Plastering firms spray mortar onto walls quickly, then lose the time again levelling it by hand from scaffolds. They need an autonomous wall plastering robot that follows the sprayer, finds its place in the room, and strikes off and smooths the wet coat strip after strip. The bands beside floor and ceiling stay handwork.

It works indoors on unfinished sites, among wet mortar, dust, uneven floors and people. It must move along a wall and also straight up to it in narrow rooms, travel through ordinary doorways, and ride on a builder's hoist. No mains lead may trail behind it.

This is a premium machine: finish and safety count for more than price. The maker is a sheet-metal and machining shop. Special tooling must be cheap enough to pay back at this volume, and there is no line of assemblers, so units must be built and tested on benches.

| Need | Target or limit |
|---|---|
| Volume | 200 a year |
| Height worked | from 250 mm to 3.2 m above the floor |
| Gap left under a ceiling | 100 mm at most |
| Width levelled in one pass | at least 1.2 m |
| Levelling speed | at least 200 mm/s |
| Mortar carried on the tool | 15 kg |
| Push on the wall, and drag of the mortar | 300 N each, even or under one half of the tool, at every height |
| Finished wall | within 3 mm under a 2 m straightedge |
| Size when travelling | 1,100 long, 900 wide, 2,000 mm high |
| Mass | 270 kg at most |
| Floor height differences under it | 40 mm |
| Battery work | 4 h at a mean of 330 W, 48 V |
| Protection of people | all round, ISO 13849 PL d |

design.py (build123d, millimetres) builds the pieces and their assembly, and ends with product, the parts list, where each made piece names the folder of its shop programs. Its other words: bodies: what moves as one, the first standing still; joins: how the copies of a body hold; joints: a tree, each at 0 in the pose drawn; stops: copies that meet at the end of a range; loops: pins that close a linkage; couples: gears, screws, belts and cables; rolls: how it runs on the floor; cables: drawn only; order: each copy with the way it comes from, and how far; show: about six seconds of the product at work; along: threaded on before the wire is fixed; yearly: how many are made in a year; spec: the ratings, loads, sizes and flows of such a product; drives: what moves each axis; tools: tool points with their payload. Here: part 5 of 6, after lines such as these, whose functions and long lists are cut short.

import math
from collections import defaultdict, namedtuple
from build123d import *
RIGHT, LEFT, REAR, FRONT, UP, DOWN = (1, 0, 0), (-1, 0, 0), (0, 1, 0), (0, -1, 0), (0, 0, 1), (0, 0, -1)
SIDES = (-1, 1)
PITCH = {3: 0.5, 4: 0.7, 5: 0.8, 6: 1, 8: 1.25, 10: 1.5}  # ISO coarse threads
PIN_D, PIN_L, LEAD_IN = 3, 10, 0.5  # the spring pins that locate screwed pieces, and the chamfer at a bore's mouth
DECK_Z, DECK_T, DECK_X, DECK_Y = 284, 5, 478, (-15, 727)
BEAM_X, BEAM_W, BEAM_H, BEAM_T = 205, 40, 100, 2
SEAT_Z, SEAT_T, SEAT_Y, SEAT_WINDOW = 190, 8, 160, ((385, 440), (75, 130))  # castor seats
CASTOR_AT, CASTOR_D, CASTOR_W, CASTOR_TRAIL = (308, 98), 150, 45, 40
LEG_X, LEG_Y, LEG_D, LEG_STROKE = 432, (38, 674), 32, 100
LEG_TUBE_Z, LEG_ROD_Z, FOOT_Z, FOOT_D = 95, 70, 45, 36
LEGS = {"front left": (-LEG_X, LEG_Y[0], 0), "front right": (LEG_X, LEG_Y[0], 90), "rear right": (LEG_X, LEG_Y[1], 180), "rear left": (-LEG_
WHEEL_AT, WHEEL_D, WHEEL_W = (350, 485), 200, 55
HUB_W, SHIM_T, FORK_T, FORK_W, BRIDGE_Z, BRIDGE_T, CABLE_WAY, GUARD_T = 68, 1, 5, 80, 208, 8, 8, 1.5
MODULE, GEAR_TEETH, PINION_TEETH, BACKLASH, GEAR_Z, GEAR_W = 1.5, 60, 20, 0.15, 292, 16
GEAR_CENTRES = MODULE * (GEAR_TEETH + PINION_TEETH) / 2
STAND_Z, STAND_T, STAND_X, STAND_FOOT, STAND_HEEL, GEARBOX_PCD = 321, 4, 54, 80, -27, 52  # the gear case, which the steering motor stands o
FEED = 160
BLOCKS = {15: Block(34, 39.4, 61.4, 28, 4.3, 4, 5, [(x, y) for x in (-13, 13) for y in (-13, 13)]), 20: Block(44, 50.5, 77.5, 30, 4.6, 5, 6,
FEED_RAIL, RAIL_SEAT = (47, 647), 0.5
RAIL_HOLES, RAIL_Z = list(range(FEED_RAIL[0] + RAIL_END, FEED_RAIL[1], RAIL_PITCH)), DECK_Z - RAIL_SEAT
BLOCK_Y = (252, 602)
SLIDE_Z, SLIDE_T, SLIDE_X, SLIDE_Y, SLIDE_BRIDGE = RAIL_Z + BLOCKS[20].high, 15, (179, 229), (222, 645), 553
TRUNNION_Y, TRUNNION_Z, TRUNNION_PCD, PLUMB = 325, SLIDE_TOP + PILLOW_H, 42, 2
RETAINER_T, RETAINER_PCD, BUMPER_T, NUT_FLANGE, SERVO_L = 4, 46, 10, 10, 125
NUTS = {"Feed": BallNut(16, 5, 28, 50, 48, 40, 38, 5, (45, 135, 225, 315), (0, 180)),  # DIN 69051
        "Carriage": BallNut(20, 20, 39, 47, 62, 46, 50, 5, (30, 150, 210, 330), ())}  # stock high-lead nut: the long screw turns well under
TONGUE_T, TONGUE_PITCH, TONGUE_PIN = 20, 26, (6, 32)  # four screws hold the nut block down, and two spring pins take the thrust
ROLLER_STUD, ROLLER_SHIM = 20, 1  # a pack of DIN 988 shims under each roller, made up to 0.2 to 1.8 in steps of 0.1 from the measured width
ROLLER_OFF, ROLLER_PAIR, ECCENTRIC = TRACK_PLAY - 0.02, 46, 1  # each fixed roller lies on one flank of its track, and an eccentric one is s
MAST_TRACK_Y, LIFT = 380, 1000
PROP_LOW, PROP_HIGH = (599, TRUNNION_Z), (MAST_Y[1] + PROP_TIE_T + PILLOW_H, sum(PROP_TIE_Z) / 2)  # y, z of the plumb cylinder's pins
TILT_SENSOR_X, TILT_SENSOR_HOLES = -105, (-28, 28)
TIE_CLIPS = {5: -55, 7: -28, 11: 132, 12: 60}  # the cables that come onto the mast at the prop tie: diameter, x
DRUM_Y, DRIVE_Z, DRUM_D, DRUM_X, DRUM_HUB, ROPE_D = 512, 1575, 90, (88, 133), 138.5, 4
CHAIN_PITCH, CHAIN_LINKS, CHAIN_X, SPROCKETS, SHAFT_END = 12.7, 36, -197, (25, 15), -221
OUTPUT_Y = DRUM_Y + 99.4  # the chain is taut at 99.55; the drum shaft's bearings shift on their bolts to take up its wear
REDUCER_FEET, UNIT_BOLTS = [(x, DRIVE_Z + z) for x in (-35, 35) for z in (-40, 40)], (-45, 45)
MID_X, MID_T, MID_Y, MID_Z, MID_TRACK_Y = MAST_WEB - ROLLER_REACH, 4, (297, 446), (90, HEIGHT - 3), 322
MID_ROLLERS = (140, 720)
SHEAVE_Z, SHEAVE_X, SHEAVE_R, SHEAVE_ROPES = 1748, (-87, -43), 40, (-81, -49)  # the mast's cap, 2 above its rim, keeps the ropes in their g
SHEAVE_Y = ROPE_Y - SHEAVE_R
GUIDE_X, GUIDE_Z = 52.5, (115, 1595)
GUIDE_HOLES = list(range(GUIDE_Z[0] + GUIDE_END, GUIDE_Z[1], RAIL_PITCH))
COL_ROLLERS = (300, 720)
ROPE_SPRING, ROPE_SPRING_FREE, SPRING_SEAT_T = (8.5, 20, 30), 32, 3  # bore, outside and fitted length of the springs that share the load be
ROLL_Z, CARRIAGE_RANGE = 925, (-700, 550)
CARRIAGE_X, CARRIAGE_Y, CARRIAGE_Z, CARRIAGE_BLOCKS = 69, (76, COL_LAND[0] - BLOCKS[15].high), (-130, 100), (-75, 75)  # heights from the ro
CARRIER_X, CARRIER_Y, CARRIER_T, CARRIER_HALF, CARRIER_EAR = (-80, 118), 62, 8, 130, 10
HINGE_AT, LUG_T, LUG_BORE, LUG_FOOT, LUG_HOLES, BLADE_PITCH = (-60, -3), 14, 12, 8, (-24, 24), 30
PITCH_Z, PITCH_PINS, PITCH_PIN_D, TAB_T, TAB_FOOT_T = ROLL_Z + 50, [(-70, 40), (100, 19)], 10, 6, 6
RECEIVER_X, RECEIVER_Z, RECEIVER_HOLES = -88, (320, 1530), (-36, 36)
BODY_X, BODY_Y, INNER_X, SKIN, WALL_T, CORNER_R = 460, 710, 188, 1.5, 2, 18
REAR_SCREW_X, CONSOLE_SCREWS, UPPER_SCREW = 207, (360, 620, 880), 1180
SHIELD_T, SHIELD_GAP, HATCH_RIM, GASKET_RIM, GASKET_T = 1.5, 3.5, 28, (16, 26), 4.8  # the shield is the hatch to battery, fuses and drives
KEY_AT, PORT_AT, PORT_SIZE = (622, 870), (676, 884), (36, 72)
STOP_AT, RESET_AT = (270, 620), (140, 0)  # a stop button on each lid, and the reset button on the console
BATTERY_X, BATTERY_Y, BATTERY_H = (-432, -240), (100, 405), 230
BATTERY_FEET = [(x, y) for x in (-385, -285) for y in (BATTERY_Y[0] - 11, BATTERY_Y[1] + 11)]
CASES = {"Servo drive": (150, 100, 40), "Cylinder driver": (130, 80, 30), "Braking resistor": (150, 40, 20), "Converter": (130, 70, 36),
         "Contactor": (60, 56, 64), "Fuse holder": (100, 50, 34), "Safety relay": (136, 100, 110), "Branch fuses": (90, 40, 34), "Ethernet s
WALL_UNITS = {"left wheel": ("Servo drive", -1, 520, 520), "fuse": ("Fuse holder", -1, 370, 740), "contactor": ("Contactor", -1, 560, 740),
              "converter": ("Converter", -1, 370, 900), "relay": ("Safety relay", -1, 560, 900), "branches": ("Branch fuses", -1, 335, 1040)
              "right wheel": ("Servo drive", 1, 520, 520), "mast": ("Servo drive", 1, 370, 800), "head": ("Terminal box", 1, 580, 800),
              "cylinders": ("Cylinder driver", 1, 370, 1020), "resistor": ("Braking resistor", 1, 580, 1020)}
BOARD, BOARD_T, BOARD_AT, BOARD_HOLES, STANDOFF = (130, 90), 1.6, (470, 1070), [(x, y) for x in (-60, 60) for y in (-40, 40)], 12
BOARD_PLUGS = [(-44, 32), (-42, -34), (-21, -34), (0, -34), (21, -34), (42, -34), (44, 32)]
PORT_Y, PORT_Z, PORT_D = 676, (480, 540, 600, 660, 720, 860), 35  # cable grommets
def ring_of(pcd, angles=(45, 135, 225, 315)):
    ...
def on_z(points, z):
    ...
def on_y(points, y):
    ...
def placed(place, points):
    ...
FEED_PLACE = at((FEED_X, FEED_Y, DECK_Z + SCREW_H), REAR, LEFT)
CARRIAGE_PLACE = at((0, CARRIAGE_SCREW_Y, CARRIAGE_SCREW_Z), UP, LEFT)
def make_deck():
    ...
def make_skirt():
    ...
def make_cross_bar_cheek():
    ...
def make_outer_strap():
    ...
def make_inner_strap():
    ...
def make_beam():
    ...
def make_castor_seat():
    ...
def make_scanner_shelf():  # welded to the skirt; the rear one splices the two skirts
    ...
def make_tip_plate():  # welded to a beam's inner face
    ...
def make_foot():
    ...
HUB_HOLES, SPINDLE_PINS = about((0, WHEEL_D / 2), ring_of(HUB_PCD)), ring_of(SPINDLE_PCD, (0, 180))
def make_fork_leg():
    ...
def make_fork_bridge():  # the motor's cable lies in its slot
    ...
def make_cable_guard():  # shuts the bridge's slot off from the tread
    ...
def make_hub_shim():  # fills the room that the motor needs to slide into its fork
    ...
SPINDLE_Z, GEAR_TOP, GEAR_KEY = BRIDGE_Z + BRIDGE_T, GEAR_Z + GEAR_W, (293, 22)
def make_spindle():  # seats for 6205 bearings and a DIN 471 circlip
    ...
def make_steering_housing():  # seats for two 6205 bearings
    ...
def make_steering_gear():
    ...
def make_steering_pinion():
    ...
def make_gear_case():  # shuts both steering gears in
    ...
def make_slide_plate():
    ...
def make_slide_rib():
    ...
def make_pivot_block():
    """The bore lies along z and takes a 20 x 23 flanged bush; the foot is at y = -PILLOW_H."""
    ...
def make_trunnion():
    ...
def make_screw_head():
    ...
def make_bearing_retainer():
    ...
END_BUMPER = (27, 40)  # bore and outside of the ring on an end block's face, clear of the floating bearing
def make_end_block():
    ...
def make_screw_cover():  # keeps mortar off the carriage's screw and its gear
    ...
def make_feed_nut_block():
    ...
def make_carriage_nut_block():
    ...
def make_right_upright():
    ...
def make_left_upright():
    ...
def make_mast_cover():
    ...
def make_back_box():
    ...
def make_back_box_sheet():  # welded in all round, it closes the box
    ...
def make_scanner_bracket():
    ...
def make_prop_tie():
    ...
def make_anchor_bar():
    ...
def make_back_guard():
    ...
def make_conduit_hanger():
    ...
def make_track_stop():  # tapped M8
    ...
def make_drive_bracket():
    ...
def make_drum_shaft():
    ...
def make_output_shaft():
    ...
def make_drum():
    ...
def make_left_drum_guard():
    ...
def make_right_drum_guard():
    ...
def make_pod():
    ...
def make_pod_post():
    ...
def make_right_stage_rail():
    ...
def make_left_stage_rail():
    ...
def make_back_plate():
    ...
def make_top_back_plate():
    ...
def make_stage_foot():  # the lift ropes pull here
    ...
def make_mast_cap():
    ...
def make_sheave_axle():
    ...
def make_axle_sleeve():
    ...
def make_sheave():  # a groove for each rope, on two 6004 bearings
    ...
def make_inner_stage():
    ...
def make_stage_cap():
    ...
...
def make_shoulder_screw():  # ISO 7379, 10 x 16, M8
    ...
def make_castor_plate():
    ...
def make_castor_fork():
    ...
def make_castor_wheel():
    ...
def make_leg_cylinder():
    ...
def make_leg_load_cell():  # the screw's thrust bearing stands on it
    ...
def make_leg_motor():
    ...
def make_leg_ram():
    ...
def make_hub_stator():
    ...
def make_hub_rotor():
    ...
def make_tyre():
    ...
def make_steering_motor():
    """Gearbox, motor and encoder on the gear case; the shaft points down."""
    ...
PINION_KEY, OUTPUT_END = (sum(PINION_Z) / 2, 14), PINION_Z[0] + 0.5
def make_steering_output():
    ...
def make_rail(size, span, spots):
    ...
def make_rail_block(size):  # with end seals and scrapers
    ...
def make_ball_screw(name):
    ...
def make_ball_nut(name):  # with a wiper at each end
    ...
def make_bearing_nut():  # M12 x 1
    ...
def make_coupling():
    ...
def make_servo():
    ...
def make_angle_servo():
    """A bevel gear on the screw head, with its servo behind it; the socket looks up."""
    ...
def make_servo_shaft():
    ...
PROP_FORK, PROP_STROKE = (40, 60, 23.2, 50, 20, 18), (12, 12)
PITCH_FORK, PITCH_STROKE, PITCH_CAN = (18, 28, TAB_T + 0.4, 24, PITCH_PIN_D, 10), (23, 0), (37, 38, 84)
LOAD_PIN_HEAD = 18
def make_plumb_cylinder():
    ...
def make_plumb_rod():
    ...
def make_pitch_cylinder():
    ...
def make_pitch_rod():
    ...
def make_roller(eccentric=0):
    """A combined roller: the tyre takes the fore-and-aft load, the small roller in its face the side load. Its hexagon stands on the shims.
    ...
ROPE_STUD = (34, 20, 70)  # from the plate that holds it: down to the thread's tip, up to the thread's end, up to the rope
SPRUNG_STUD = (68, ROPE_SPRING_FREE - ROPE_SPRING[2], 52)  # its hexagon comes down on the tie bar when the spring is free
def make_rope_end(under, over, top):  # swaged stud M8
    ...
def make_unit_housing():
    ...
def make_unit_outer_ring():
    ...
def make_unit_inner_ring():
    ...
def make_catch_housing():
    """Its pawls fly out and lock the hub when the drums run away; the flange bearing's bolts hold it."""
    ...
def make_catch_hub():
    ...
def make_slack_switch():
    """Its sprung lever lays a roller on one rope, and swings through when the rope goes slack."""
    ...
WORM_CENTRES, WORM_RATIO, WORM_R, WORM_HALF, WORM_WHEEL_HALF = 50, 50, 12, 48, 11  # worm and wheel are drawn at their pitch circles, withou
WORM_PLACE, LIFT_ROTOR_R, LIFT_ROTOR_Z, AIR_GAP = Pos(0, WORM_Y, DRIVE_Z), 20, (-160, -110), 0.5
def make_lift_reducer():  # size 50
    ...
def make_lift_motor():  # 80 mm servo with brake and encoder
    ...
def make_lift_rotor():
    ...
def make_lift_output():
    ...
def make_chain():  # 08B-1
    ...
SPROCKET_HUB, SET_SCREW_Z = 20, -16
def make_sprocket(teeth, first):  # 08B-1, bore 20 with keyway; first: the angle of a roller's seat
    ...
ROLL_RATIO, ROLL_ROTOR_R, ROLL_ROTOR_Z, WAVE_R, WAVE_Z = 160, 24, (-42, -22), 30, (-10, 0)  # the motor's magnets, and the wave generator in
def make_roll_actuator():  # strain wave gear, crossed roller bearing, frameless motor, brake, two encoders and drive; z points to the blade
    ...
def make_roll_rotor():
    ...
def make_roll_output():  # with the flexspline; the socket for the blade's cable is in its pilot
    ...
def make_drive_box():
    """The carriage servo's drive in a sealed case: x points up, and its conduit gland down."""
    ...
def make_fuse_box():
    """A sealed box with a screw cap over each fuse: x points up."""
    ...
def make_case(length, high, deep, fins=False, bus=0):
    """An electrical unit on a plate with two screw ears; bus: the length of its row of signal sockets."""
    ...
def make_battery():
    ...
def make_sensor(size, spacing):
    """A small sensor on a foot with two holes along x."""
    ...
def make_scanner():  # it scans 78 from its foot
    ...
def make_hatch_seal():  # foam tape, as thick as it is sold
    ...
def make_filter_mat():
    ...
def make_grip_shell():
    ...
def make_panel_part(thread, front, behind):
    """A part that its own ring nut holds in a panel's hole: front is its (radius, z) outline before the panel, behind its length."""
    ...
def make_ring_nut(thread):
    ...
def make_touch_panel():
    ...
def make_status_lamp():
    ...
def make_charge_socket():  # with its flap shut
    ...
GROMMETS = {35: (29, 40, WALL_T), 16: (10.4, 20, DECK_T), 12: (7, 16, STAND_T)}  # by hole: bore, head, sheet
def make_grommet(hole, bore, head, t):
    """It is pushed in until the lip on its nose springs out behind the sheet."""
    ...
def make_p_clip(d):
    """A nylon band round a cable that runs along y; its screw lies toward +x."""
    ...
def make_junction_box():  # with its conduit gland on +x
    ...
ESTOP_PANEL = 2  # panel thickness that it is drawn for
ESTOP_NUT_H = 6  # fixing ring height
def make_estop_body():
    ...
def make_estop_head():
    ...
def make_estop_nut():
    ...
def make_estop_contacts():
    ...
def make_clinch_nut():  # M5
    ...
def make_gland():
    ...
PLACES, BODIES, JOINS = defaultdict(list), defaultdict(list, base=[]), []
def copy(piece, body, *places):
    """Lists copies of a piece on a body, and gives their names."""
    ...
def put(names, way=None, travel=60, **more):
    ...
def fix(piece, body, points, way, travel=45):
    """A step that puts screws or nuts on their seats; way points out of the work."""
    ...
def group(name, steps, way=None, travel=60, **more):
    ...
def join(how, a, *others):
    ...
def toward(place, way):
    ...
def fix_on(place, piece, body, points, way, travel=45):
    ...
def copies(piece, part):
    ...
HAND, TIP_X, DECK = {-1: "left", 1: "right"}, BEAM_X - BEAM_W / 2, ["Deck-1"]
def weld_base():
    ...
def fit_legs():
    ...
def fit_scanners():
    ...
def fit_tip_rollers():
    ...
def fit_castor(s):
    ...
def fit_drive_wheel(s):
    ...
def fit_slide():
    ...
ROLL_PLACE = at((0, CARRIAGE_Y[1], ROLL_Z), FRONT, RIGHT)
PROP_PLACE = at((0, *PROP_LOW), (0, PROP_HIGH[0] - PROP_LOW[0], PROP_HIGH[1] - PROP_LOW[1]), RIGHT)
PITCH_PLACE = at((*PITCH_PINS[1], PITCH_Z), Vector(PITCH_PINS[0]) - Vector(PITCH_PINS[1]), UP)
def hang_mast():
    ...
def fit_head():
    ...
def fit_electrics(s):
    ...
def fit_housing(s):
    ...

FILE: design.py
def fit_console():
    console, screen = copy("Console", "base"), copy("Touch panel", "base", DESK)
    join("snap", screen, console)
    reset = [fix_on(DESK, "Reset button", "base", [(*RESET_AT, 0)], UP), fix_on(DESK, "Ring nut M22", "base", [(*RESET_AT, -CONSOLE_T)], DOWN)]
    return [*group("console", [put(console), put(screen, toward(DESK, UP)), *reset], REAR, 170),
            fix("Button screw M5x10", "base", [(s * REAR_SCREW_X, CONSOLE_Y, z) for s in SIDES for z in CONSOLE_SCREWS], REAR)]


ORDER = [*weld_base(), *fit_legs(), *fit_slide(), *fit_castor(-1), *fit_castor(1), *fit_drive_wheel(-1), *fit_drive_wheel(1),
         *hang_mast(), *fit_tip_rollers(), *fit_scanners(), *fit_head(), *fit_electrics(-1), *fit_electrics(1),
         put(copy("Battery", "base", Pos(0, 0, DECK_Z)), path=[[0, 0, 10], [-260, 0, 0]]), fix("Screw M5x8", "base", on_z(BATTERY_FEET, DECK_Z + 3), UP, 310),
         *fit_housing(-1), *fit_housing(1), *fit_console()]


if __name__ == "__main__":
    assembly = Compound(children=[
        *copies("Deck", make_deck()),  # Deck
        *copies("Cross bar cheek", make_cross_bar_cheek()),  # Cross bar cheek
        *copies("Outer strap", make_outer_strap()),  # Outer strap
        *copies("Inner strap", make_inner_strap()),  # Inner strap
        *copies("Beam", make_beam()),  # Beam
        *copies("Skirt", make_skirt()),  # Skirt
        *copies("Castor seat", make_castor_seat()),  # Castor seat
        *copies("Scanner shelf", make_scanner_shelf()),  # Scanner shelf
        *copies("Anti-tip plate", make_tip_plate()),  # Anti-tip plate
        *copies("Grommet 16", make_grommet(16, *GROMMETS[16])),  # Grommet 16
        *copies("Leg cylinder", make_leg_cylinder()),  # Leg cylinder
        *copies("Leg load cell", make_leg_load_cell()),  # Leg load cell
        *copies("Leg motor", make_leg_motor()),  # Leg motor
        *copies("Leg ram", make_leg_ram()),  # Leg ram
        *copies("Screw M5x16", make_cap_screw(5, 16)),  # Screw M5x16
        *copies("Foot", make_foot()),  # Foot
        *copies("Feed rail", make_rail(20, FEED_RAIL, RAIL_HOLES)),  # Feed rail
        *copies("Feed rail block", make_rail_block(20)),  # Feed rail block
        *copies("Slide plate", make_slide_plate()),  # Slide plate
        *copies("Slide rib", make_slide_rib()),  # Slide rib
        *copies("Screw M6x30", make_cap_screw(6, 30)),  # Screw M6x30
        *copies("Spring pin", make_spring_pin(PIN_D, PIN_L)),  # Spring pin
        *copies("Thrust pin", make_spring_pin(*TONGUE_PIN)),  # Thrust pin
        *copies("Screw M5x20", make_cap_screw(5, 20)),  # Screw M5x20
        *copies("Screw head", make_screw_head()),  # Screw head
        *copies("Bearing retainer", make_bearing_retainer()),  # Bearing retainer
        *copies("End block", make_end_block()),  # End block
        *copies("Bearing 6001 outer ring", make_outer_ring("6001")),  # Bearing 6001 outer ring
        *copies("Bearing 6001 inner ring", make_inner_ring("6001")),  # Bearing 6001 inner ring
        *copies("Bearing 6000 outer ring", make_outer_ring("6000")),  # Bearing 6000 outer ring
        *copies("Bearing 6000 inner ring", make_inner_ring("6000")),  # Bearing 6000 inner ring
        *copies("Feed ball screw", make_ball_screw("Feed")),  # Feed ball screw
        *copies("Coupling", make_coupling()),  # Coupling
        *copies("Feed servo shaft", make_servo_shaft()),  # Feed servo shaft
        *copies("Bumper", make_ring(17, 28, (0, BUMPER_T))),  # Bumper
        *copies("End bumper", make_ring(*END_BUMPER, (0, BUMPER_T))),  # End bumper
        *copies("Screw M4x12", make_cap_screw(4, 12)),  # Screw M4x12
        *copies("Feed ball nut", make_ball_nut("Feed")),  # Feed ball nut
        *copies("Bearing nut", make_bearing_nut()),  # Bearing nut
        *copies("Feed servo", make_servo()),  # Feed servo
        *copies("Feed nut block", make_feed_nut_block()),  # Feed nut block
        *copies("Circlip 10", make_circlip(10)),  # Circlip 10
        *copies("Screw M6x12", make_cap_screw(6, 12)),  # Screw M6x12
        *copies("Screw M6x35", make_cap_screw(6, 35)),  # Screw M6x35
        *copies("Pivot block", make_pivot_block()),  # Pivot block
        *copies("Bush 20", make_flanged(20, 23, 30, 1.5, 20)),  # Bush 20
        *copies("Screw M8x30", make_cap_screw(8, 30)),  # Screw M8x30
        *copies("Castor plate", make_castor_plate()),  # Castor plate
        *copies("Castor fork", make_castor_fork()),  # Castor fork
        *copies("Castor wheel", make_castor_wheel()),  # Castor wheel
        *copies("Screw M8x12", make_cap_screw(8, 12)),  # Screw M8x12
        *copies("Steering housing", make_steering_housing()),  # Steering housing
        *copies("Bearing 6205 outer ring", make_outer_ring("6205")),  # Bearing 6205 outer ring
        *copies("Bearing 6205 inner ring", make_inner_ring("6205")),  # Bearing 6205 inner ring
        *copies("Fork leg", make_fork_leg()),  # Fork leg
        *copies("Fork bridge", make_fork_bridge()),  # Fork bridge
        *copies("Cable guard", make_cable_guard()),  # Cable guard
        *copies("Hub shim", make_hub_shim()),  # Hub shim
        *copies("Spindle", make_spindle()),  # Spindle
        *copies("Hub motor rotor", make_hub_rotor()),  # Hub motor rotor
        *copies("Tyre", make_tyre()),  # Tyre
        *copies("Steering gearbox output", make_steering_output()),  # Steering gearbox output
        *copies("Steering pinion", make_steering_pinion()),  # Steering pinion
        *copies("Button screw M6x16", make_button_screw(6, 16)),  # Button screw M6x16
        *copies("Button screw M6x12", make_button_screw(6, 12)),  # Button screw M6x12
        *copies("Hub motor stator", make_hub_stator()),  # Hub motor stator
        *copies("Key 8x7x22", make_key(25, 22)),  # Key 8x7x22
        *copies("Steering gear", make_steering_gear()),  # Steering gear
        *copies("Circlip 25", make_circlip(25)),  # Circlip 25
        *copies("Gear case", make_gear_case()),  # Gear case
        *copies("Grommet 12", make_grommet(12, *GROMMETS[12])),  # Grommet 12
        *copies("Steering motor", make_steering_motor()),  # Steering motor
        *copies("Button screw M5x12", make_button_screw(5, 12)),  # Button screw M5x12
        *copies("Key 5x5x14", make_key(14, 14)),  # Key 5x5x14
        *copies("End washer", make_ring(5.5, 18, (0, 2))),  # End washer
        *copies("Screw M5x10", make_cap_screw(5, 10)),  # Screw M5x10
        *copies("Lidar scanner", make_scanner()),  # Lidar scanner
        *copies("Screw M4x8", make_cap_screw(4, 8)),  # Screw M4x8
        *copies("Prop tie", make_prop_tie()),  # Prop tie
        *copies("Left upright", make_left_upright()),  # Left upright
        *copies("Right upright", make_right_upright()),  # Right upright
        *copies("Anchor bar", make_anchor_bar()),  # Anchor bar
        *copies("Screw M6x20", make_cap_screw(6, 20)),  # Screw M6x20
        *copies("Screw M6x25", make_cap_screw(6, 25)),  # Screw M6x25
        *copies("Inclinometer", make_sensor((40, 40, 24), TILT_SENSOR_HOLES[1])),  # Inclinometer
        *copies("P-clip 5", make_p_clip(5)),  # P-clip 5
        *copies("P-clip 7", make_p_clip(7)),  # P-clip 7
        *copies("P-clip 11", make_p_clip(11)),  # P-clip 11
        *copies("Button screw M4x6", make_button_screw(4, 6)),  # Button screw M4x6
        *copies("P-clip 12", make_p_clip(12)),  # P-clip 12
        *copies("Button screw M4x10", make_button_screw(4, 10)),  # Button screw M4x10
        *copies("Mast cover", make_mast_cover()),  # Mast cover
        *copies("Button screw M4x8", make_button_screw(4, 8)),  # Button screw M4x8
        *copies("Trunnion", make_trunnion()),  # Trunnion
        *copies("Drum shaft", make_drum_shaft()),  # Drum shaft
        *copies("Output shaft", make_output_shaft()),  # Output shaft
        *copies("Lift reducer output", make_lift_output()),  # Lift reducer output
        *copies("Flange bearing housing", make_unit_housing()),  # Flange bearing housing
        *copies("Flange bearing outer ring", make_unit_outer_ring()),  # Flange bearing outer ring
        *copies("Flange bearing inner ring", make_unit_inner_ring()),  # Flange bearing inner ring
        *copies("Drum", make_drum()),  # Drum
        *copies("Left drum guard", make_left_drum_guard()),  # Left drum guard
        *copies("Right drum guard", make_right_drum_guard()),  # Right drum guard
        *copies("Safety catch", make_catch_housing()),  # Safety catch
        *copies("Safety catch hub", make_catch_hub()),  # Safety catch hub
        *copies("Drum sprocket", make_sprocket(SPROCKETS[0], 90)),  # Drum sprocket
        *copies("Output sprocket", make_sprocket(SPROCKETS[1], -90)),  # Output sprocket
        *copies("Drive bracket", make_drive_bracket()),  # Drive bracket
        *copies("Key 8x7x50", make_key(25, 50)),  # Key 8x7x50
        *copies("Lift reducer", make_lift_reducer()),  # Lift reducer
        *copies("Lift motor", make_lift_motor()),  # Lift motor
        *copies("Lift rotor", make_lift_rotor()),  # Lift rotor
        *copies("Screw M8x16", make_cap_screw(8, 16)),  # Screw M8x16
        *copies("Screw M10x30", make_cap_screw(10, 30)),  # Screw M10x30
        *copies("Screw M10x35", make_cap_screw(10, 35)),  # Screw M10x35
        *copies("Lock nut M10", make_lock_nut(10)),  # Lock nut M10
        *copies("Key 6x6x25", make_key(22, 25)),  # Key 6x6x25
        *copies("Set screw M6x8", make_set_screw()),  # Set screw M6x8
        *copies("Chain", make_chain()),  # Chain
        *copies("Lock nut M6", make_lock_nut(6)),  # Lock nut M6
        *copies("Pod", make_pod()),  # Pod
        *copies("Pod post", make_pod_post()),  # Pod post
        *copies("Tapping screw", make_tapping_screw()),  # Tapping screw
        *copies("Track stop", make_track_stop()),  # Track stop
        *copies("Button screw M8x20", make_button_screw(8, 20)),  # Button screw M8x20
        *copies("Sheave", make_sheave()),  # Sheave
        *copies("Sheave axle", make_sheave_axle()),  # Sheave axle
        *copies("Bearing 6004 outer ring", make_outer_ring("6004")),  # Bearing 6004 outer ring
        *copies("Bearing 6004 inner ring", make_inner_ring("6004")),  # Bearing 6004 inner ring
        *copies("Back plate", make_back_plate()),  # Back plate
        *copies("Top back plate", make_top_back_plate()),  # Top back plate
        *copies("Left stage rail", make_left_stage_rail()),  # Left stage rail
        *copies("Right stage rail", make_right_stage_rail()),  # Right stage rail
        *copies("Blind rivet", make_blind_rivet()),  # Blind rivet
        *copies("Roller shim", make_ring(10, 16, (0, ROLLER_SHIM))),  # Roller shim
        *copies("Guide roller", make_roller()),  # Guide roller
        *copies("Eccentric roller", make_roller(ECCENTRIC)),  # Eccentric roller
        *copies("Thin nut M10", make_thin_nut(10)),  # Thin nut M10
        *copies("Carriage", make_carriage()),  # Carriage
        *copies("Roll actuator", make_roll_actuator()),  # Roll actuator
        *copies("Roll actuator rotor", make_roll_rotor()),  # Roll actuator rotor
        *copies("Roll actuator output", make_roll_output()),  # Roll actuator output
        *copies("Slider", make_slider()),  # Slider
        *copies("Inner stage", make_inner_stage()),  # Inner stage
        *copies("Carriage rail", make_rail(15, GUIDE_Z, GUIDE_HOLES)),  # Carriage rail
        *copies("Carriage rail block", make_rail_block(15)),  # Carriage rail block
        *copies("Screw M4x16", make_cap_screw(4, 16)),  # Screw M4x16
        *copies("Screw M4x20", make_cap_screw(4, 20)),  # Screw M4x20
        *copies("Carriage ball screw", make_ball_screw("Carriage")),  # Carriage ball screw
        *copies("Carriage servo shaft", make_servo_shaft()),  # Carriage servo shaft
        *copies("Carriage ball nut", make_ball_nut("Carriage")),  # Carriage ball nut
        *copies("Carriage servo", make_angle_servo()),  # Carriage servo
        *copies("Carriage nut block", make_carriage_nut_block()),  # Carriage nut block
        *copies("Carriage bumper", make_ring(21, 32, (0, BUMPER_T))),  # Carriage bumper
        *copies("Button screw M5x20", make_button_screw(5, 20)),  # Button screw M5x20
        *copies("Screw cover", make_screw_cover()),  # Screw cover
        *copies("Carriage drive", make_drive_box()),  # Carriage drive
        *copies("Head fuse box", make_fuse_box()),  # Head fuse box
        *copies("Screw M6x16", make_cap_screw(6, 16)),  # Screw M6x16
        *copies("Tie bar", make_tie_bar()),  # Tie bar
        *copies("Rope end", make_rope_end(*ROPE_STUD)),  # Rope end
        *copies("Long rope end", make_rope_end(*SPRUNG_STUD)),  # Long rope end
        *copies("Rope spring", make_ring(*ROPE_SPRING[:2], (0, ROPE_SPRING[2]))),  # Rope spring
        *copies("Spring seat", make_ring(8.5, 22, (0, SPRING_SEAT_T))),  # Spring seat
        *copies("Thin nut M8", make_thin_nut(8)),  # Thin nut M8
        *copies("Lock nut M8", make_lock_nut(8)),  # Lock nut M8
        *copies("Stage cap", make_stage_cap()),  # Stage cap
        *copies("Junction box", make_junction_box()),  # Junction box
        *copies("Screw M4x6", make_cap_screw(4, 6)),  # Screw M4x6
        *copies("Conduit arm", make_conduit_arm()),  # Conduit arm
        *copies("Conduit gland", make_gland()),  # Conduit gland
        *copies("Ring nut M20", make_ring_nut(20)),  # Ring nut M20
        *copies("Axle sleeve", make_axle_sleeve()),  # Axle sleeve
        *copies("Stage foot", make_stage_foot()),  # Stage foot
        *copies("Back box", make_back_box()),  # Back box
        *copies("Back box sheet", make_back_box_sheet()),  # Back box sheet
        *copies("Scanner bracket", make_scanner_bracket()),  # Scanner bracket
        *copies("Slack-rope switch", make_slack_switch()),  # Slack-rope switch
        *copies("Screw M4x25", make_cap_screw(4, 25)),  # Screw M4x25
        *copies("Back guard", make_back_guard()),  # Back guard
        *copies("Conduit hanger", make_conduit_hanger()),  # Conduit hanger
        *copies("Sensor bracket", make_sensor_bracket()),  # Sensor bracket
        *copies("Wall range sensor", make_panel_part(30, [(18, 0), (18, 5), (15, 5), (15, 68), (13, 70)], 10)),  # Wall range sensor
        *copies("Ring nut M30", make_ring_nut(30)),  # Ring nut M30
        *copies("Mast cap", make_mast_cap()),  # Mast cap
        *copies("Plumb cylinder", make_plumb_cylinder()),  # Plumb cylinder
        *copies("Plumb cylinder rod", make_plumb_rod()),  # Plumb cylinder rod
        *copies("Clevis pin 20", make_clevis_pin(20, PROP_FORK[0], 28)),  # Clevis pin 20
        *copies("Load pin", make_clevis_pin(20, PROP_FORK[0], 28, LOAD_PIN_HEAD)),  # Load pin
        *copies("Circlip 20", make_circlip(20)),  # Circlip 20
        *copies("Lip", make_lip()),  # Lip
        *copies("Lip stud", make_stud(5, 16)),  # Lip stud
        *copies("Tab foot", make_tab_foot()),  # Tab foot
        *copies("Blade tab", make_blade_tab()),  # Blade tab
        *copies("Blade", make_blade()),  # Blade
        *copies("Lock nut M5", make_lock_nut(5)),  # Lock nut M5
        *copies("Blade cap", make_blade_cap()),  # Blade cap
        *copies("Laser receiver", make_sensor((56, 34, 36), RECEIVER_HOLES[1])),  # Laser receiver
        *copies("Hinge lug", make_hinge_lug()),  # Hinge lug
        *copies("Bush 10", make_flanged(10, 12, 18, 1, 14)),  # Bush 10
        *copies("Shoulder screw", make_shoulder_screw()),  # Shoulder screw
        *copies("Carrier", make_carrier()),  # Carrier
        *copies("Carrier tab", make_carrier_tab()),  # Carrier tab
        *copies("Pitch cylinder", make_pitch_cylinder()),  # Pitch cylinder
        *copies("Pitch cylinder rod", make_pitch_rod()),  # Pitch cylinder rod
        *copies("Screw M8x20", make_cap_screw(8, 20)),  # Screw M8x20
        *copies("Clevis pin 10", make_clevis_pin(PITCH_PIN_D, PITCH_FORK[0], 14)),  # Clevis pin 10
        *copies("Left inner wall", make_left_inner_wall()),  # Left inner wall
        *copies("Left rail cover", make_left_rail_cover()),  # Left rail cover
        *copies("Grommet 35", make_grommet(35, *GROMMETS[35])),  # Grommet 35
        *copies("Wall stud", make_stud(4, 12)),  # Wall stud
        *copies("Clinch nut M5", make_clinch_nut()),  # Clinch nut M5
        *copies("Standoff", make_ring(3, 4.2, (0, STANDOFF))),  # Standoff
        *copies("Controller board", make_controller_board()),  # Controller board
        *copies("Screw M3x8", make_cap_screw(3, 8)),  # Screw M3x8
        *copies("Servo drive", make_case(*CASES["Servo drive"], fins=True, bus=56)),  # Servo drive
        *copies("Fuse holder", make_case(*CASES["Fuse holder"])),  # Fuse holder
        *copies("Contactor", make_case(*CASES["Contactor"])),  # Contactor
        *copies("Converter", make_case(*CASES["Converter"], fins=True)),  # Converter
        *copies("Safety relay", make_case(*CASES["Safety relay"], bus=120)),  # Safety relay
        *copies("Ethernet switch", make_case(*CASES["Ethernet switch"], bus=80)),  # Ethernet switch
        *copies("Branch fuses", make_case(*CASES["Branch fuses"])),  # Branch fuses
        *copies("Lock nut M4", make_lock_nut(4)),  # Lock nut M4
        *copies("Screw M5x8", make_cap_screw(5, 8)),  # Screw M5x8
        *copies("Right inner wall", make_right_inner_wall()),  # Right inner wall
        *copies("Right rail cover", make_right_rail_cover()),  # Right rail cover
        *copies("Terminal box", make_case(*CASES["Terminal box"], bus=56)),  # Terminal box
        *copies("Cylinder driver", make_case(*CASES["Cylinder driver"], bus=56)),  # Cylinder driver
        *copies("Braking resistor", make_case(*CASES["Braking resistor"], fins=True)),  # Braking resistor
        *copies("Battery", make_battery()),  # Battery
        *copies("Left side panel", make_left_side_panel()),  # Left side panel
        *copies("Left front panel", make_left_front_panel()),  # Left front panel
        *copies("Left lid", make_left_lid()),  # Left lid
        *copies("Side shield", make_side_shield()),  # Side shield
        *copies("Shield standoff", make_ring(5, STANDOFF_D, (0, SKIN + SHIELD_GAP))),  # Shield standoff
        *copies("Shield screw", make_button_screw(5, 8)),  # Shield screw
        *copies("Hatch seal", make_hatch_seal()),  # Hatch seal
        *copies("Filter mat", make_filter_mat()),  # Filter mat
        *copies("Grip shell", make_grip_shell()),  # Grip shell
        *copies("Status lamp", make_status_lamp()),  # Status lamp
        *copies("Fixing tab", make_fixing_tab()),  # Fixing tab
        *copies("Key switch", make_panel_part(22, [(15, 0), (15, 4), (11, 7)], 40)),  # Key switch
        *copies("Ring nut M22", make_ring_nut(22)),  # Ring nut M22
        *copies("Charge socket", make_charge_socket()),  # Charge socket
        *copies("Button screw M5x10", make_button_screw(5, 10)),  # Button screw M5x10
        *copies("Right side panel", make_right_side_panel()),  # Right side panel
        *copies("Right front panel", make_right_front_panel()),  # Right front panel
        *copies("Right lid", make_right_lid()),  # Right lid
        *copies("Console", make_console()),  # Console
        *copies("Touch panel", make_touch_panel()),  # Touch panel
        *copies("Reset button", make_panel_part(22, [(15, 0), (15, 9), (14, 10), (11.5, 10), (11.5, 9)], 40)),  # Reset button
        *copies("Emergency stop body", make_estop_body()),  # Emergency stop body
        *copies("Emergency stop head", make_estop_head()),  # Emergency stop head
        *copies("Emergency stop nut", make_estop_nut()),  # Emergency stop nut
        *copies("Emergency stop contacts", make_estop_contacts()),  # Emergency stop contacts
    ])


def made(material, finish, **more):
    return {"material": material, "finish": finish, **more}


def unit(name, material, finish, grams, *threads, **more):
    return {"bought": name, "material": material, "finish": finish, "grams": grams, **({"threads": list(threads)} if threads else {}), **more}


def thread(d, start, way, depth, male=False, pitch=None):
    return {"male": male, "d": d, "pitch": pitch or PITCH[d], "from": list(start), "to": list(Vector(start) + Vector(way) * depth)}


STEEL, S355, STAINLESS, C45, FREE_CUTTING = "mild steel S235", "structural steel S355", "stainless steel 304", "steel C45", "free-cutting steel 11SMnPb30"
PLATE, SHEET, PROFILE = "aluminium 6061-T6", "aluminium 5052-H32", "aluminium 6063-T6"
BLACK, GREY, POLISHED, ORANGE, ZINC = "#1b1c1e paint", "#c4c5c5 paint", "polished stainless steel", "#ee5f1f paint", "zinc steel"

MADE = {
    **dict.fromkeys(["Deck", "Skirt", "Cross bar cheek", "Outer strap", "Inner strap", "Beam", "Castor seat", "Scanner shelf", "Anti-tip plate", "Drive bracket", "Anchor bar"], made(STEEL, BLACK)),
    **dict.fromkeys(["Fork leg", "Fork bridge", "Cable guard", "Bearing retainer", "Tie bar", "Sensor bracket", "Scanner bracket", "Conduit hanger"], made(STEEL, ZINC)),
    **dict.fromkeys(["Stage foot", "Blade tab", "Tab foot"], made(S355, ZINC)),
    **dict.fromkeys(["Spindle", "Steering gear", "Steering pinion", "Trunnion", "Drum shaft", "Output shaft", "Sheave axle"], made(C45, "blackened steel")),
    **dict.fromkeys(["Steering housing", "Slide plate", "Slide rib", "Pivot block", "Screw head", "End block", "Feed nut block", "Carriage nut block", "Prop tie", "Drum", "Axle sleeve", "Carriage", "Hinge lug"], made(PLATE, "aluminium")),
    **dict.fromkeys(["Left upright", "Right upright", "Left stage rail", "Right stage rail", "Inner stage"], made(PROFILE, ORANGE)),
    **dict.fromkeys(["Back box", "Back box sheet", "Back plate", "Top back plate", "Mast cap", "Stage cap", "Slider", "Screw cover", "Conduit arm", "Blade cap", "Side shield"], made(SHEET, ORANGE)),
    **dict.fromkeys(["Left drum guard", "Right drum guard"], made(SHEET, BLACK)),
    **dict.fromkeys(["Mast cover", "Console", "Fixing tab", "Gear case", *(f"{hand} {name}" for hand in ("Left", "Right") for name in ("side panel", "front panel", "inner wall", "rail cover", "lid"))], made(SHEET, GREY)),
    "Foot": made(STAINLESS, "stainless steel"), "Track stop": made(FREE_CUTTING, ZINC), "Sheave": made("acetal (POM)", "black plastic"), "Pod": made("ABS", "#ee5f1f plastic"),
    "Pod post": made("ABS", "black plastic"), "Back guard": made("PC", "clear"), "Hub shim": made(STAINLESS, "stainless steel"),
    "Carrier": made(S355, ORANGE), "Carrier tab": made(S355, ORANGE), "Blade": made(PROFILE, "#b4b6b8 paint"), "Lip": made(STAINLESS, POLISHED), "Controller board": made("FR4", "green plastic"),
}

LEG_UNIT = "electric cylinder 24 V 3 A, 2000 N, 10 mm/s, stroke 100, flange mount, self-locking, with Hall encoder, end switches and a load cell of two channels, 4 to 20 mA"
CASTOR_UNIT = "swivel castor, top plate 134 x 106, 150 x 45 polyurethane, 250 kg"
HUB_UNIT = "geared hub servo motor 48 V 200 W, 20 N m, wheel 200 x 55, with encoder and spring brake 30 N m"
STEER_UNIT = "servo motor 48 V 100 W with planetary gearbox 50:1, 14 N m, absolute encoder"
RAIL_UNITS = {"Feed": ("profile rail with two carriages, size 20, standard, 600 long, 17.8 kN", 20, 1330, 300),
              "Carriage": ("profile rail with two carriages, size 15, standard, 1480 long, 11.4 kN, preloaded, with double seals and scrapers", 15, 2150, 180)}
LIFT_UNIT = "servo motor 48 V 750 W, 2.4 N m, brake 3.2 N m, multi-turn encoder, with worm gearbox size 50, 50:1"
ROLL_UNIT = "strain wave servo actuator size 25, 160:1, 48 V, motor 1.3 N m, 140 N m, 229 N m at peak, crossed roller bearing, brake 1.5 N m, output encoder, own CAN drive with safe torque off, wired through to its output"
PLUMB_UNIT = "electric linear actuator 24 V 4 A, 6000 N, 3 mm/s, stroke 24, self-locking, with potentiometer"
PITCH_UNIT = "electric linear actuator 48 V 1.5 A, 3500 N, 6000 N at rest, 5 mm/s, stroke 23, self-locking, IP66, with position feedback and its own CAN controller"
CATCH_UNIT = "centrifugal safety catch, bore 20 with keyway, locks at 60 rpm, 300 N m, with limit switch, 2 NC"
ROLLER_UNIT = "combined track roller 40 x 14, acetal tyre on sealed bearings, side roller, stud M10"
STOP_UNIT = "emergency stop button 22 mm, 40 mm head, twist release, 2 NC"
BEARING_UNIT = "oval flanged bearing unit UCFL204, shaft 20, bolts 90 apart"
SCREW_UNITS = {"Feed": ("ball screw and nut 16 x 5", 420, 220, "servo motor 48 V 200 W, 0.64 N m, 60 mm flange, brake 1.5 N m, absolute encoder", 1350),
               "Carriage": ("ball screw and nut 20 x 20, 11.1 kN", 3000, 380, "servo motor 48 V 400 W, 1.27 N m, 3000 rpm, brake 1.5 N m, absolute encoder, with bevel gearbox 4:1, 60 mm flange, IP65", 2700)}

BOUGHT = {
    **{name: {"bought": "ISO4762 " + name.split()[-1]} for name in PLACES if name.startswith("Screw M")},
    **{name: {"bought": "ISO7380 " + name.split()[-1]} for name in PLACES if name.startswith("Button screw")},
    **{name: {"bought": "ISO10511 " + name.split()[-1]} for name in PLACES if name.startswith("Lock nut")},
    **{name: {"bought": "BEARING " + name.split()[1]} for name in PLACES if name.endswith("er ring") and name.startswith("Bearing")},
    **{name: unit(f"parallel key DIN 6885 A {size}", C45, "steel", grams) for size, grams in (("5x5x14", 2.5), ("6x6x25", 6.7), ("8x7x22", 8.9), ("8x7x50", 21)) for name in ["Key " + size]},
    **{f"Circlip {d}": unit(f"shaft circlip DIN 471 {d} x {CIRCLIPS[d][1]}, groove {CIRCLIPS[d][0]} x {CIRCLIPS[d][1] + 0.1:.1f}", "spring steel", "blackened spring steel", grams)
       for d, grams in ((10, 0.43), (20, 1.3), (25, 1.8))},
    **{f"Ring nut M{d}": unit(f"panel nut M{d} x 1.5", "brass", "chrome", 10, thread(d, (0, 0, 0), UP, 5, pitch=1.5)) for d in (20, 22, 30)},
    "Tapping screw": {"bought": "TAPPING 4.2x16"}, "Set screw M6x8": {"bought": "ISO4026 M6x8"}, "Clinch nut M5": {"bought": "CLINCH M5"},
    "Lip stud": {"bought": "STUD M5x16", "finish": POLISHED},  # in hardened stainless steel, which clinches into 304
    "Wall stud": {"bought": "STUD M4x12", "finish": GREY},  # its flush head is coated with the sheet
    "Shield standoff": {"bought": "STANDOFF M5x5"}, "Shield screw": {"bought": "ISO7380 M5x8", "finish": ORANGE},
    "Spring pin": unit("slotted spring pin ISO 8752 3 x 10, heavy duty, 6.32 kN", "spring steel", "blackened spring steel", 0.33, flexible=True),
    "Thrust pin": unit("slotted spring pin ISO 8752 6 x 32, heavy duty, 26 kN", "spring steel", "blackened spring steel", 4.2),
    "Blind rivet": unit("blind rivet 4.8 x 10, dome, aluminium, grip 4 to 6", "aluminium AlMg3.5", "aluminium", 1.2, set=True),
    "Thin nut M8": {"bought": "ISO4035 M8"}, "Thin nut M10": {"bought": "ISO4035 M10"}, "End washer": unit("plain washer ISO 7094 M5, 18 x 2", "steel", ZINC, 3.6),
    **{f"P-clip {d}": unit(f"nylon P-clip {d} mm, 10 wide, M4, black", "pa6", "black plastic", grams, flexible=True) for d, grams in zip(TIE_CLIPS, (0.6, 0.7, 0.8, 0.9))},
    "Standoff": {"bought": f"STANDOFF M3x{STANDOFF}"},
    "Hatch seal": unit("self-adhesive closed-cell EPDM foam tape 10 x 4.8, 2.7 m", "foam", "black rubber", 17), "Filter mat": unit("self-adhesive filter mat G4, 256 x 118 x 10", "foam", "#c4c5c5 plastic", 8),
    "Grip shell": unit("self-adhesive recessed grip 264 x 14", "ABS", "black plastic", 30),
    "Bush 20": unit("flanged plain bush 20 x 23 x 21.5, flange 30", "bronze", "bronze", 22), "Bush 10": unit("flanged plain bush 10 x 12 x 15, flange 18", "bronze", "bronze", 6),
    "Clevis pin 20": unit("ground clevis pin 20 x 44 with circlip groove", "steel", ZINC, 115), "Clevis pin 10": unit("ground clevis pin 10 x 22 with circlip groove", "steel", ZINC, 17),
    "Load pin": unit("two-axis load measuring pin 20 x 44, 10 kN, 24 V, CAN", "stainless steel", "stainless steel", 190),
    "Shoulder screw": unit("shoulder screw ISO 7379 10 x 16, M8", "steel", "blackened steel", 24, thread(8, (0, 0, -SHOULDER_L), DOWN, SHOULDER_THREAD, True)),
    "Castor plate": unit(CASTOR_UNIT, "steel", ZINC, 620), "Castor fork": unit(CASTOR_UNIT, "steel", ZINC, 780), "Castor wheel": unit(CASTOR_UNIT, "polyurethane", "#9b9898 plastic", 700),
    "Leg cylinder": unit(LEG_UNIT, "aluminium", "aluminium", 850), "Leg load cell": unit(LEG_UNIT, "stainless steel", "stainless steel", 110), "Leg motor": unit(LEG_UNIT, "steel", "black paint", 400),
    "Leg ram": unit(LEG_UNIT, "stainless steel", "chrome", 300, thread(10, (0, 0, LEG_ROD_Z - DECK_Z), UP, 20)),
    "Hub motor stator": unit(HUB_UNIT, "steel", "steel", 740, *[thread(6, p, (0, -s, 0), 10) for s in SIDES for p in on_y(HUB_HOLES, s * HUB_W / 2)]),
    "Hub motor rotor": unit(HUB_UNIT, "steel", "grey steel", 2900), "Tyre": unit(HUB_UNIT, "rubber", "black rubber", 750),
    "Steering motor": unit(STEER_UNIT, "aluminium", "black paint", 1400, *[thread(5, p, UP, 10) for p in on_z(ring_of(GEARBOX_PCD), STAND_Z)]),
    "Steering gearbox output": unit(STEER_UNIT, "steel", "steel", 60, thread(5, (0, 0, OUTPUT_END), UP, 12.5)),
    **{name: entry for axis, (rail, size, grams, block_grams) in RAIL_UNITS.items() for name, entry in {
        f"{axis} rail": unit(rail, "bearing steel", "ground steel", grams),
        f"{axis} rail block": unit(rail, "bearing steel", "ground steel", block_grams, *[thread(BLOCKS[size].screw, p, DOWN, BLOCKS[size].deep) for p in on_z(BLOCKS[size].holes, BLOCKS[size].high)])}.items()},
    **{name: entry for axis, (screw, grams, nut_grams, servo, servo_grams) in SCREW_UNITS.items() for name, entry in {
        f"{axis} ball screw": unit(screw, "bearing steel", "bright steel", grams, thread(12, (0, 0, -36), UP, 20, True, 1)),
        f"{axis} ball nut": unit(screw, "bearing steel", "grey steel", nut_grams),
        f"{axis} servo": unit(servo, "aluminium", "black paint", servo_grams), f"{axis} servo shaft": unit(servo, "steel", "steel", 70)}.items()},
    "Bearing nut": unit("bearing lock nut M12 x 1", "steel", "blackened steel", 15, thread(12, (0, 0, -31), UP, 15, pitch=1)),
    "Coupling": unit("jaw coupling 30 x 35 with clamp hubs, bores 10 and 14, 12.5 N m", "aluminium", "aluminium", 50),
    "Bumper": unit("polyurethane bumper ring 17 x 28 x 10", "polyurethane rubber", "black rubber", 5), "Carriage bumper": unit("polyurethane bumper ring 21 x 32 x 10", "polyurethane rubber", "black rubber", 6),
    "End bumper": unit(f"polyurethane bumper ring {END_BUMPER[0]} x {END_BUMPER[1]} x {BUMPER_T}", "polyurethane rubber", "black rubber", 9),
    "Plumb cylinder": unit(PLUMB_UNIT, "aluminium", "aluminium", 2300), "Plumb cylinder rod": unit(PLUMB_UNIT, "steel", "chrome", 700),
    "Pitch cylinder": unit(PITCH_UNIT, "aluminium", "aluminium", 850), "Pitch cylinder rod": unit(PITCH_UNIT, "steel", "chrome", 170),
    **{name: unit(ROLLER_UNIT + kind, "steel", "steel", 85, thread(10, (0, 0, 0), DOWN, ROLLER_STUD, True))
       for name, kind in (("Guide roller", ""), ("Eccentric roller", ", 1 mm eccentric"))},
    "Roller shim": unit("shim ring 10 x 16 x 1, steel, DIN 988", "steel strip, cold rolled", "steel", 0.96),
    "Safety catch": unit(CATCH_UNIT, "steel", ZINC, 780), "Safety catch hub": unit(CATCH_UNIT, "steel", "steel", 190),
    "Slack-rope switch": unit("slack-rope safety switch with roller lever, 2 NC, IP67", "plastic", "black plastic", 90),
    **{name: unit(f"swaged rope stud M8 x {under + over} for 4 mm wire rope", "stainless steel", "stainless steel", grams, thread(8, (0, 0, over), DOWN, under + over, True))
       for name, (under, over, _), grams in (("Rope end", ROPE_STUD, 45), ("Long rope end", SPRUNG_STUD, 50))},
    "Rope spring": unit(f"elastomer spring ISO 10069, 20 x 8.5, free length {ROPE_SPRING_FREE}, 120 N/mm", "polyurethane rubber", "red rubber", 10),
    "Spring seat": unit("seat washer for elastomer spring, 8.5 x 22 x 3", "steel", ZINC, 7.6),
    "Flange bearing housing": unit(BEARING_UNIT, "cast iron", "green paint", 300), "Flange bearing outer ring": unit(BEARING_UNIT, "bearing steel", "bright steel", 88),
    "Flange bearing inner ring": unit(BEARING_UNIT, "bearing steel", "bright steel", 72),
    "Lift reducer": unit(LIFT_UNIT, "aluminium", "#8a9299 paint", 1850, *[thread(8, p, FRONT, 16) for p in on_y(REDUCER_FEET, OUTPUT_Y + 60)]),
    "Lift motor": unit(LIFT_UNIT, "aluminium", "black paint", 2550), "Lift rotor": unit(LIFT_UNIT, "steel", "steel", 1040), "Lift reducer output": unit(LIFT_UNIT, "steel", "steel", 1090),
    "Chain": unit(f"roller chain 08B-1, simplex, {CHAIN_LINKS} pitches", "steel", "grey steel", 320),
    **{name: unit(f"chain sprocket 08B-1, {teeth} teeth, finished bore 20 with keyway and tapped hole", C45, "steel", grams, thread(6, (0, SPROCKET_HUB, SET_SCREW_Z), FRONT, 10))
       for name, teeth, grams in (("Drum sprocket", SPROCKETS[0], 580), ("Output sprocket", SPROCKETS[1], 290))},
    "Roll actuator": unit(ROLL_UNIT, "aluminium", "black paint", 2080), "Roll actuator rotor": unit(ROLL_UNIT, "steel", "steel", 530),
    "Roll actuator output": unit(ROLL_UNIT, "steel", "steel", 400, *[thread(8, p, DOWN, 14) for p in on_z(HUB_SCREWS, CARRIAGE_Y[1] - CARRIER_Y)]),
    "Battery": unit("lithium iron phosphate battery 48 V 35 Ah with protection board, thermistor, 80 A fuse, isolator and plugs", "steel", "#2b3f5c paint", 17000),
    "Servo drive": unit("two-axis servo drive 48 V, 2 x 30 A, CAN, with safe torque off and brake outputs", "aluminium", "black paint", 620),
    "Cylinder driver": unit("six-channel dc motor driver 24 V, 6 x 5 A, CAN, with safe enable input", "aluminium", "black paint", 300),
    "Braking resistor": unit("braking resistor 10 ohm 200 W in aluminium case", "aluminium", "aluminium", 260),
    "Converter": unit("dc converter 48 V to 24 V, 20 A", "aluminium", "aluminium", 520),
    "Contactor": unit("dc contactor 48 V 100 A, coil 24 V, with precharge and mirror contact", "plastic", "black plastic", 380),
    "Fuse holder": unit("fuse block with 63 A, 25 A and 15 A fuses", "plastic", "black plastic", 160),
    "Safety relay": unit("modular safety controller 24 V, PL e: 24 safety inputs, eight safe analogue inputs 4 to 20 mA, six two-channel outputs, RS-485", "plastic", "yellow plastic", 750),
    "Ethernet switch": unit("industrial Ethernet switch 24 V 3 W, five ports", "plastic", "grey plastic", 150),
    "Head fuse box": unit("fuse box IP65 with through terminals and three sealed holders: 5 A, 2 A and 1 A", "plastic", "black plastic", 120),
    "Reset button": unit("lit push button 22 mm, blue, 1 NO", "plastic", "blue plastic", 40, thread(22, (0, 0, 0), DOWN, 40, True, 1.5)),
    "Branch fuses": unit("fuse block 24 V with 2 A, 3 A, 3 A and 20 A fuses", "plastic", "black plastic", 90),
    "Terminal box": unit("terminal box with a 20 A fuse and sockets for 48 V, 24 V, CAN and the stop circuit", "plastic", "black plastic", 240),
    "Carriage drive": unit("servo drive 48 V 30 A in an IP65 case, CAN, with safe torque off, brake output, through terminals and a gland for 26 mm conduit", "aluminium", "aluminium", 650),
    "Inclinometer": unit("two-axis inclinometer 24 V, CAN", "aluminium", "black paint", 110), "Laser receiver": unit("laser plane receiver 24 V, CAN", "aluminium", "aluminium", 120),
    "Lidar scanner": unit("safety laser scanner 24 V 5 W, 275 degrees, 3 m protective field, PL d, two safety outputs, scan data by Ethernet", "plastic", "black plastic", 450),
    "Wall range sensor": unit("laser range sensor M30, 24 V, CAN", "stainless steel", "stainless steel", 160, thread(30, (0, 0, 0), DOWN, 10, True, 1.5)),
    "Conduit gland": unit("conduit gland M20 for 26 mm corrugated conduit", "brass", "chrome", 45, thread(20, (0, 0, 0), DOWN, 9, True, 1.5)),
    "Emergency stop body": unit(STOP_UNIT, "pa6", "black plastic", 14, thread(22, (0, 0, -0.5), DOWN, 12.5, True, 1.5)), "Emergency stop head": unit(STOP_UNIT, "pa6", "red plastic", 14),
    "Emergency stop nut": unit(STOP_UNIT, "pa6", "grey plastic", 4, thread(22, (0, 0, -ESTOP_PANEL), DOWN, ESTOP_NUT_H, pitch=1.5)), "Emergency stop contacts": unit(STOP_UNIT, "pa6", "grey plastic", 28),
    "Junction box": unit("junction box IP65 with terminals and a gland for 26 mm conduit", "plastic", "black plastic", 110),
    "Key switch": unit("key switch 22 mm, 48 V 16 A", "plastic", "black plastic", 60, thread(22, (0, 0, 0), DOWN, 40, True, 1.5)),
    "Charge socket": unit("charging socket 48 V 20 A with flap", "plastic", "#c4c5c5 plastic", 70, *[thread(4, (0, z - PORT_AT[1], 0), UP, 5) for _, z in PORT_SCREWS]),
    "Touch panel": unit("7 inch touch panel computer 24 V 15 W, CAN, Ethernet and radio remote", "plastic", "black plastic", 750),
    "Status lamp": unit("LED strip lamp 24 V 1 W, amber", "plastic", "#f07a3c plastic", 25),
    **{f"Grommet {hole}": unit(f"push-in rubber grommet for a hole of {hole} in {t} mm sheet, bore {bore}", "rubber", "black rubber", grams)
       for (hole, (bore, _, t)), grams in zip(GROMMETS.items(), (3.2, 1.6, 0.9))},
}


def hinge(name, on, moves, point, axis, span=None, **more):
    return {"name": name, "type": "hinge", "on": on, "moves": moves, "at": list(point), "axis": list(axis), **({"range": list(span)} if span else {}), **more}


def slide(name, on, moves, point, axis, span, **more):
    return {**hinge(name, on, moves, point, axis, span, **more), "type": "slide"}


CLEAR_OF_HOUSINGS = {"feed": 120}
JOINTS = [
    *[joint for s, side in HAND.items() for joint in (
        hinge(f"{side} steering", "base", f"{side} fork", (s * WHEEL_AT[0], WHEEL_AT[1], DECK_Z), UP, (-100, 100)),
        hinge(f"{side} wheel", f"{side} fork", f"{side} wheel", (s * WHEEL_AT[0], WHEEL_AT[1], WHEEL_D / 2), REAR),
        hinge(f"{side} pinion", "base", f"{side} pinion", (s * WHEEL_AT[0], WHEEL_AT[1] + GEAR_CENTRES, GEAR_Z), UP),
        hinge(f"{side} castor", "base", f"{side} castor", (s * CASTOR_AT[0], CASTOR_AT[1], SEAT_Z - 11), UP),
        hinge(f"{side} castor wheel", f"{side} castor", f"{side} castor wheel", (s * CASTOR_AT[0] - CASTOR_TRAIL, CASTOR_AT[1], CASTOR_D / 2), REAR))],
    *[slide(f"{name} leg", "base", f"{name} leg", (x, y, LEG_TUBE_Z), DOWN, (0, LEG_STROKE)) for name, (x, y, _) in LEGS.items()],
    slide("feed", "base", "slide", (BEAM_X, BLOCK_Y[0], SLIDE_Z), FRONT, (0, FEED)),
    hinge("feed screw", "base", "feed screw", FEED_PLACE.position, REAR),
    hinge("plumb", "slide", "mast", (0, TRUNNION_Y, TRUNNION_Z), RIGHT, (-PLUMB, PLUMB)),
    hinge("plumb cylinder swing", "slide", "plumb cylinder", (0, *PROP_LOW), RIGHT),
    slide("plumb cylinder", "plumb cylinder", "plumb rod", (0, *PROP_LOW), toward(PROP_PLACE, UP), (-PROP_STROKE[0], PROP_STROKE[1])),
    slide("lift", "mast", "middle stage", (0, MAST_TRACK_Y, MID_ROLLERS[0]), UP, (0, LIFT)),
    hinge("drums", "mast", "drums", (0, DRUM_Y, DRIVE_Z), RIGHT), hinge("lift output", "mast", "lift output", (0, OUTPUT_Y, DRIVE_Z), RIGHT),
    hinge("lift rotor", "mast", "lift rotor", WORM_PLACE.position, UP),
    hinge("sheave", "middle stage", "sheave", (sum(SHEAVE_X) / 2, SHEAVE_Y, SHEAVE_Z), RIGHT),
    slide("inner lift", "middle stage", "inner stage", (0, MID_TRACK_Y, COL_ROLLERS[0]), UP, (0, LIFT)),
    slide("carriage", "inner stage", "carriage", (0, CARRIAGE_Y[1], ROLL_Z), UP, CARRIAGE_RANGE, after={**CLEAR_OF_HOUSINGS, "blade roll": 90}),
    hinge("carriage screw", "inner stage", "carriage screw", CARRIAGE_PLACE.position, UP),
    hinge("blade roll", "carriage", "head", (0, CARRIER_Y, ROLL_Z), REAR, (-90, 90), after=CLEAR_OF_HOUSINGS),  # at 90 the lip is the blade's lower edge, for the floor; at -90 its upper one, for the ceiling
    hinge("roll rotor", "carriage", "roll rotor", ROLL_PLACE.position, REAR),
    hinge("blade pitch", "head", "blade", (*HINGE_AT, ROLL_Z), DOWN, (0, BLADE_PITCH)),
    hinge("pitch cylinder swing", "head", "pitch cylinder", PITCH_PLACE.position, UP),
    slide("pitch cylinder", "pitch cylinder", "pitch rod", PITCH_PLACE.position, toward(PITCH_PLACE, UP), (-PITCH_STROKE[0], 0)),
]

STOPS = [*[{"joint": f"{name} leg", "at": end, "between": [f"Leg ram-{k + 1}", f"Leg cylinder-{k + 1}"]} for k, name in enumerate(LEGS) for end in (0, LEG_STROKE)],
         *[{"joint": joint, "at": end, "between": pair} for joint, end, pair in (
             ("feed", 0, ["Feed nut block-1", "End bumper-1"]), ("feed", FEED, ["Feed ball nut-1", "Bumper-1"]),
             ("carriage", CARRIAGE_RANGE[0], ["Carriage ball nut-1", "Carriage bumper-1"]), ("carriage", CARRIAGE_RANGE[1], ["Carriage ball nut-1", "End bumper-2"]),
             ("lift", 0, ["Guide roller-1", "Track stop-1"]), ("lift", LIFT, ["Guide roller-2", "Track stop-7"]),
             ("inner lift", 0, ["Guide roller-5", "Track stop-3"]), ("inner lift", LIFT, ["Guide roller-6", "Track stop-5"]))]]

DRUM_TURN = 360 / (math.pi * DRUM_D)  # degrees for a millimetre of rope
COUPLES = [*[{"follows": f"{side} pinion", "drive": f"{side} steering", "ratio": -GEAR_TEETH / PINION_TEETH, "between": [f"Steering pinion-{k}", f"Steering gear-{k}"]} for k, side in enumerate(HAND.values(), 1)],
           {"follows": "feed screw", "drive": "feed", "ratio": 360 / NUTS["Feed"].lead, "between": ["Feed ball screw-1", "Feed ball nut-1"], "unit": True},
           {"follows": "carriage screw", "drive": "carriage", "ratio": -360 / NUTS["Carriage"].lead, "between": ["Carriage ball screw-1", "Carriage ball nut-1"], "unit": True},
           {"follows": "drums", "drive": "lift", "ratio": -DRUM_TURN, "cable": True},  # a winch: the two ropes wind onto the drums, and the stages come down by their weight
           {"follows": "lift output", "drive": "drums", "between": ["Output sprocket-1", "Drum sprocket-1"], "belt": "Chain-1"},
           {"follows": "lift rotor", "drive": "lift output", "ratio": WORM_RATIO, "between": ["Lift rotor-1", "Lift reducer output-1"], "unit": True},
           {"follows": "roll rotor", "drive": "blade roll", "ratio": -ROLL_RATIO, "between": ["Roll actuator rotor-1", "Roll actuator output-1"], "unit": True},
           {"follows": "inner lift", "drive": "lift", "ratio": 1, "cable": True}]  # by the two ropes from the anchor bar over the sheave

# The cylinders of legs, plumb and blade pitch have no brake of their own: their screws are self-locking, and hold without power
DRIVES = [*[drive for k, side in enumerate(HAND.values(), 1) for drive in (
              {"joint": f"{side} wheel", "by": [f"Hub motor stator-{k}", f"Hub motor rotor-{k}"], "rated": 20, "peak": 45, "speed": 290, "brake": True},
              {"joint": f"{side} steering", "by": [f"Steering motor-{k}", f"Steering gearbox output-{k}"], "rated": 35, "peak": 70, "speed": 45})],
          *[{"joint": f"{name} leg", "by": [f"Leg cylinder-{k}", f"Leg ram-{k}"], "rated": 2000, "peak": 2500, "speed": 10, "brake": True} for k, name in enumerate(LEGS, 1)],
          {"joint": "feed", "by": ["Feed servo-1", "Feed servo shaft-1"], "rated": 700, "peak": 2000, "speed": 20, "brake": True},
          {"joint": "plumb", "by": ["Plumb cylinder-1", "Plumb cylinder rod-1"], "rated": 1600, "peak": 1600, "speed": 0.6, "brake": True},
          {"joint": "lift", "by": ["Lift motor-1", "Lift rotor-1"], "rated": 3000, "peak": 5000, "speed": 140, "brake": True},  # through the 50:1 worm, 70% efficient, the 25:15 chain and drums of 90, the motor pulls 3100 N
          {"joint": "carriage", "by": ["Carriage servo-1", "Carriage servo shaft-1"], "rated": 700, "peak": 2000, "speed": 250, "brake": True},  # at this speed the motor turns 3000 rpm, and the screw 750
          {"joint": "blade roll", "by": ["Roll actuator-1", "Roll actuator rotor-1"], "rated": 140, "peak": 229, "speed": 20, "brake": True},
          {"joint": "blade pitch", "by": ["Pitch cylinder-1", "Pitch cylinder rod-1"], "rated": 130, "peak": 130, "speed": 6.5, "brake": True}]  # 3500 N on an arm of 41 at the least


# ---------------------------------------------------------------- ropes and cables

def lead(body, points, d):
    """The stations of a cable along straight runs, with bends of three diameters."""
    corners, r = [Vector(p) for p in points], 3 * d
    ways = [(b - a).normalized() for a, b in zip(corners, corners[1:])]
    stations = [(corners[0], ways[0])]
    for corner, a, b in zip(corners[1:], ways, ways[1:]):
        back = r * math.tan(math.radians(a.get_angle(b) / 2))
        stations += [(corner - a * back, a), (corner + b * back, b)]
    stations.append((corners[-1], ways[-1]))
    return [[body, [round(v, 1) for v in p], [round(v, 3) for v in way]] for p, way in stations]


def cable(d, *runs, finish="black rubber"):
    """runs: (body, point, point, ...); between two runs the cable hangs free."""
    return {"d": d, "finish": finish, "through": [station for body, *points in runs for station in lead(body, points, d)]}


def terminal(name, along, lane):
    """From a wall unit's terminals down, then out to a lane at that distance from the middle."""
    kind, s, y, z = WALL_UNITS[name]
    _, high, deep = CASES[kind]
    x, z = s * (INNER_X + WALL_T + deep / 2), z - high / 2 - 8
    return [(x, y + along, z), (x, y + along, z - 45), (s * lane, y + along, z - 45)]


def signal(name, along, lane):
    """From the signal sockets on a drive's top edge up, then out to a lane."""
    kind, s, y, z = WALL_UNITS[name]
    _, high, deep = CASES[kind]
    x, z = s * (INNER_X + WALL_T + deep / 2), z + high / 2 + 8
    return [(x, y + along, z), (x, y + along, z + 30), (s * lane, y + along, z + 30)]


def plug(k, lane):
    """From one of the controller board's plugs out to a lane."""
    y, z = BOARD_AT[0] - BOARD_PLUGS[k][0], BOARD_AT[1] + BOARD_PLUGS[k][1]
    return [(-INNER_X - STANDOFF - BOARD_T, y, z), (-lane, y, z)]


def port(k, place, *lanes):
    """Points on the line through a pair of grommets; place: one of the four places in their bore."""
    u, v = ring_of(17)[place]
    return [(x, PORT_Y + u, PORT_Z[k] + v) for x in lanes]


def wire(d, start, *rest, finish="black rubber"):
    """A cable on the base from one end to another, each given from its terminal outward."""
    *between, end = rest
    return cable(d, ("base", *start, *(p for part in between for p in part), *end[::-1]), finish=finish)


def pole(k, dx, rise, lane):
    x, y, z = BATTERY_X[1] - 35 + dx, BATTERY_Y[1] - 40 - 50 * k, DECK_Z + BATTERY_H + 14
    return [(x, y, z), (x, y, z + rise), (-lane, y, z + rise)]


def leg_top(name, z):
    x, y, _ = LEGS[name]
    return [(x, y, DECK_Z + 160), (x, y, z)]


def under_desk(x, y, deep):
    return placed(DESK, [(x, y, -deep), (x, y, -deep - 35)])


def wheel_cables(s):
    x, y, name, out = s * WHEEL_AT[0], WHEEL_AT[1], f"{HAND[s]} wheel", HUB_W / 2 + 28
    steering, socket = terminal(name, 45, 300)[:2], (x, y + GEAR_CENTRES + 32, STAND_Z + 148)
    low, way = steering[1][2], BRIDGE_Z + BRIDGE_T / 2
    return [cable(6, ("base", *terminal(name, -40, 300)[:2], (x, y, low), (x, y, GEAR_TOP)),
                  (f"{HAND[s]} fork", (x, y, SPINDLE_Z + 20), (x, y, way), (x, y + out, way), (x, y + out, WHEEL_D / 2), (x, y + HUB_W / 2 + 8, WHEEL_D / 2))),
            cable(6, ("base", *steering, (x, socket[1] + 70, low), (x, socket[1] + 70, socket[2]), socket))]


def round_sheave(x):
    return [["middle stage", [x, round(SHEAVE_Y + u, 1), round(SHEAVE_Z + v, 1)], [0, round(-v / SHEAVE_R, 3), round(u / SHEAVE_R, 3)]] for u, v in ring_of(2 * SHEAVE_R, range(0, 181, 45))]
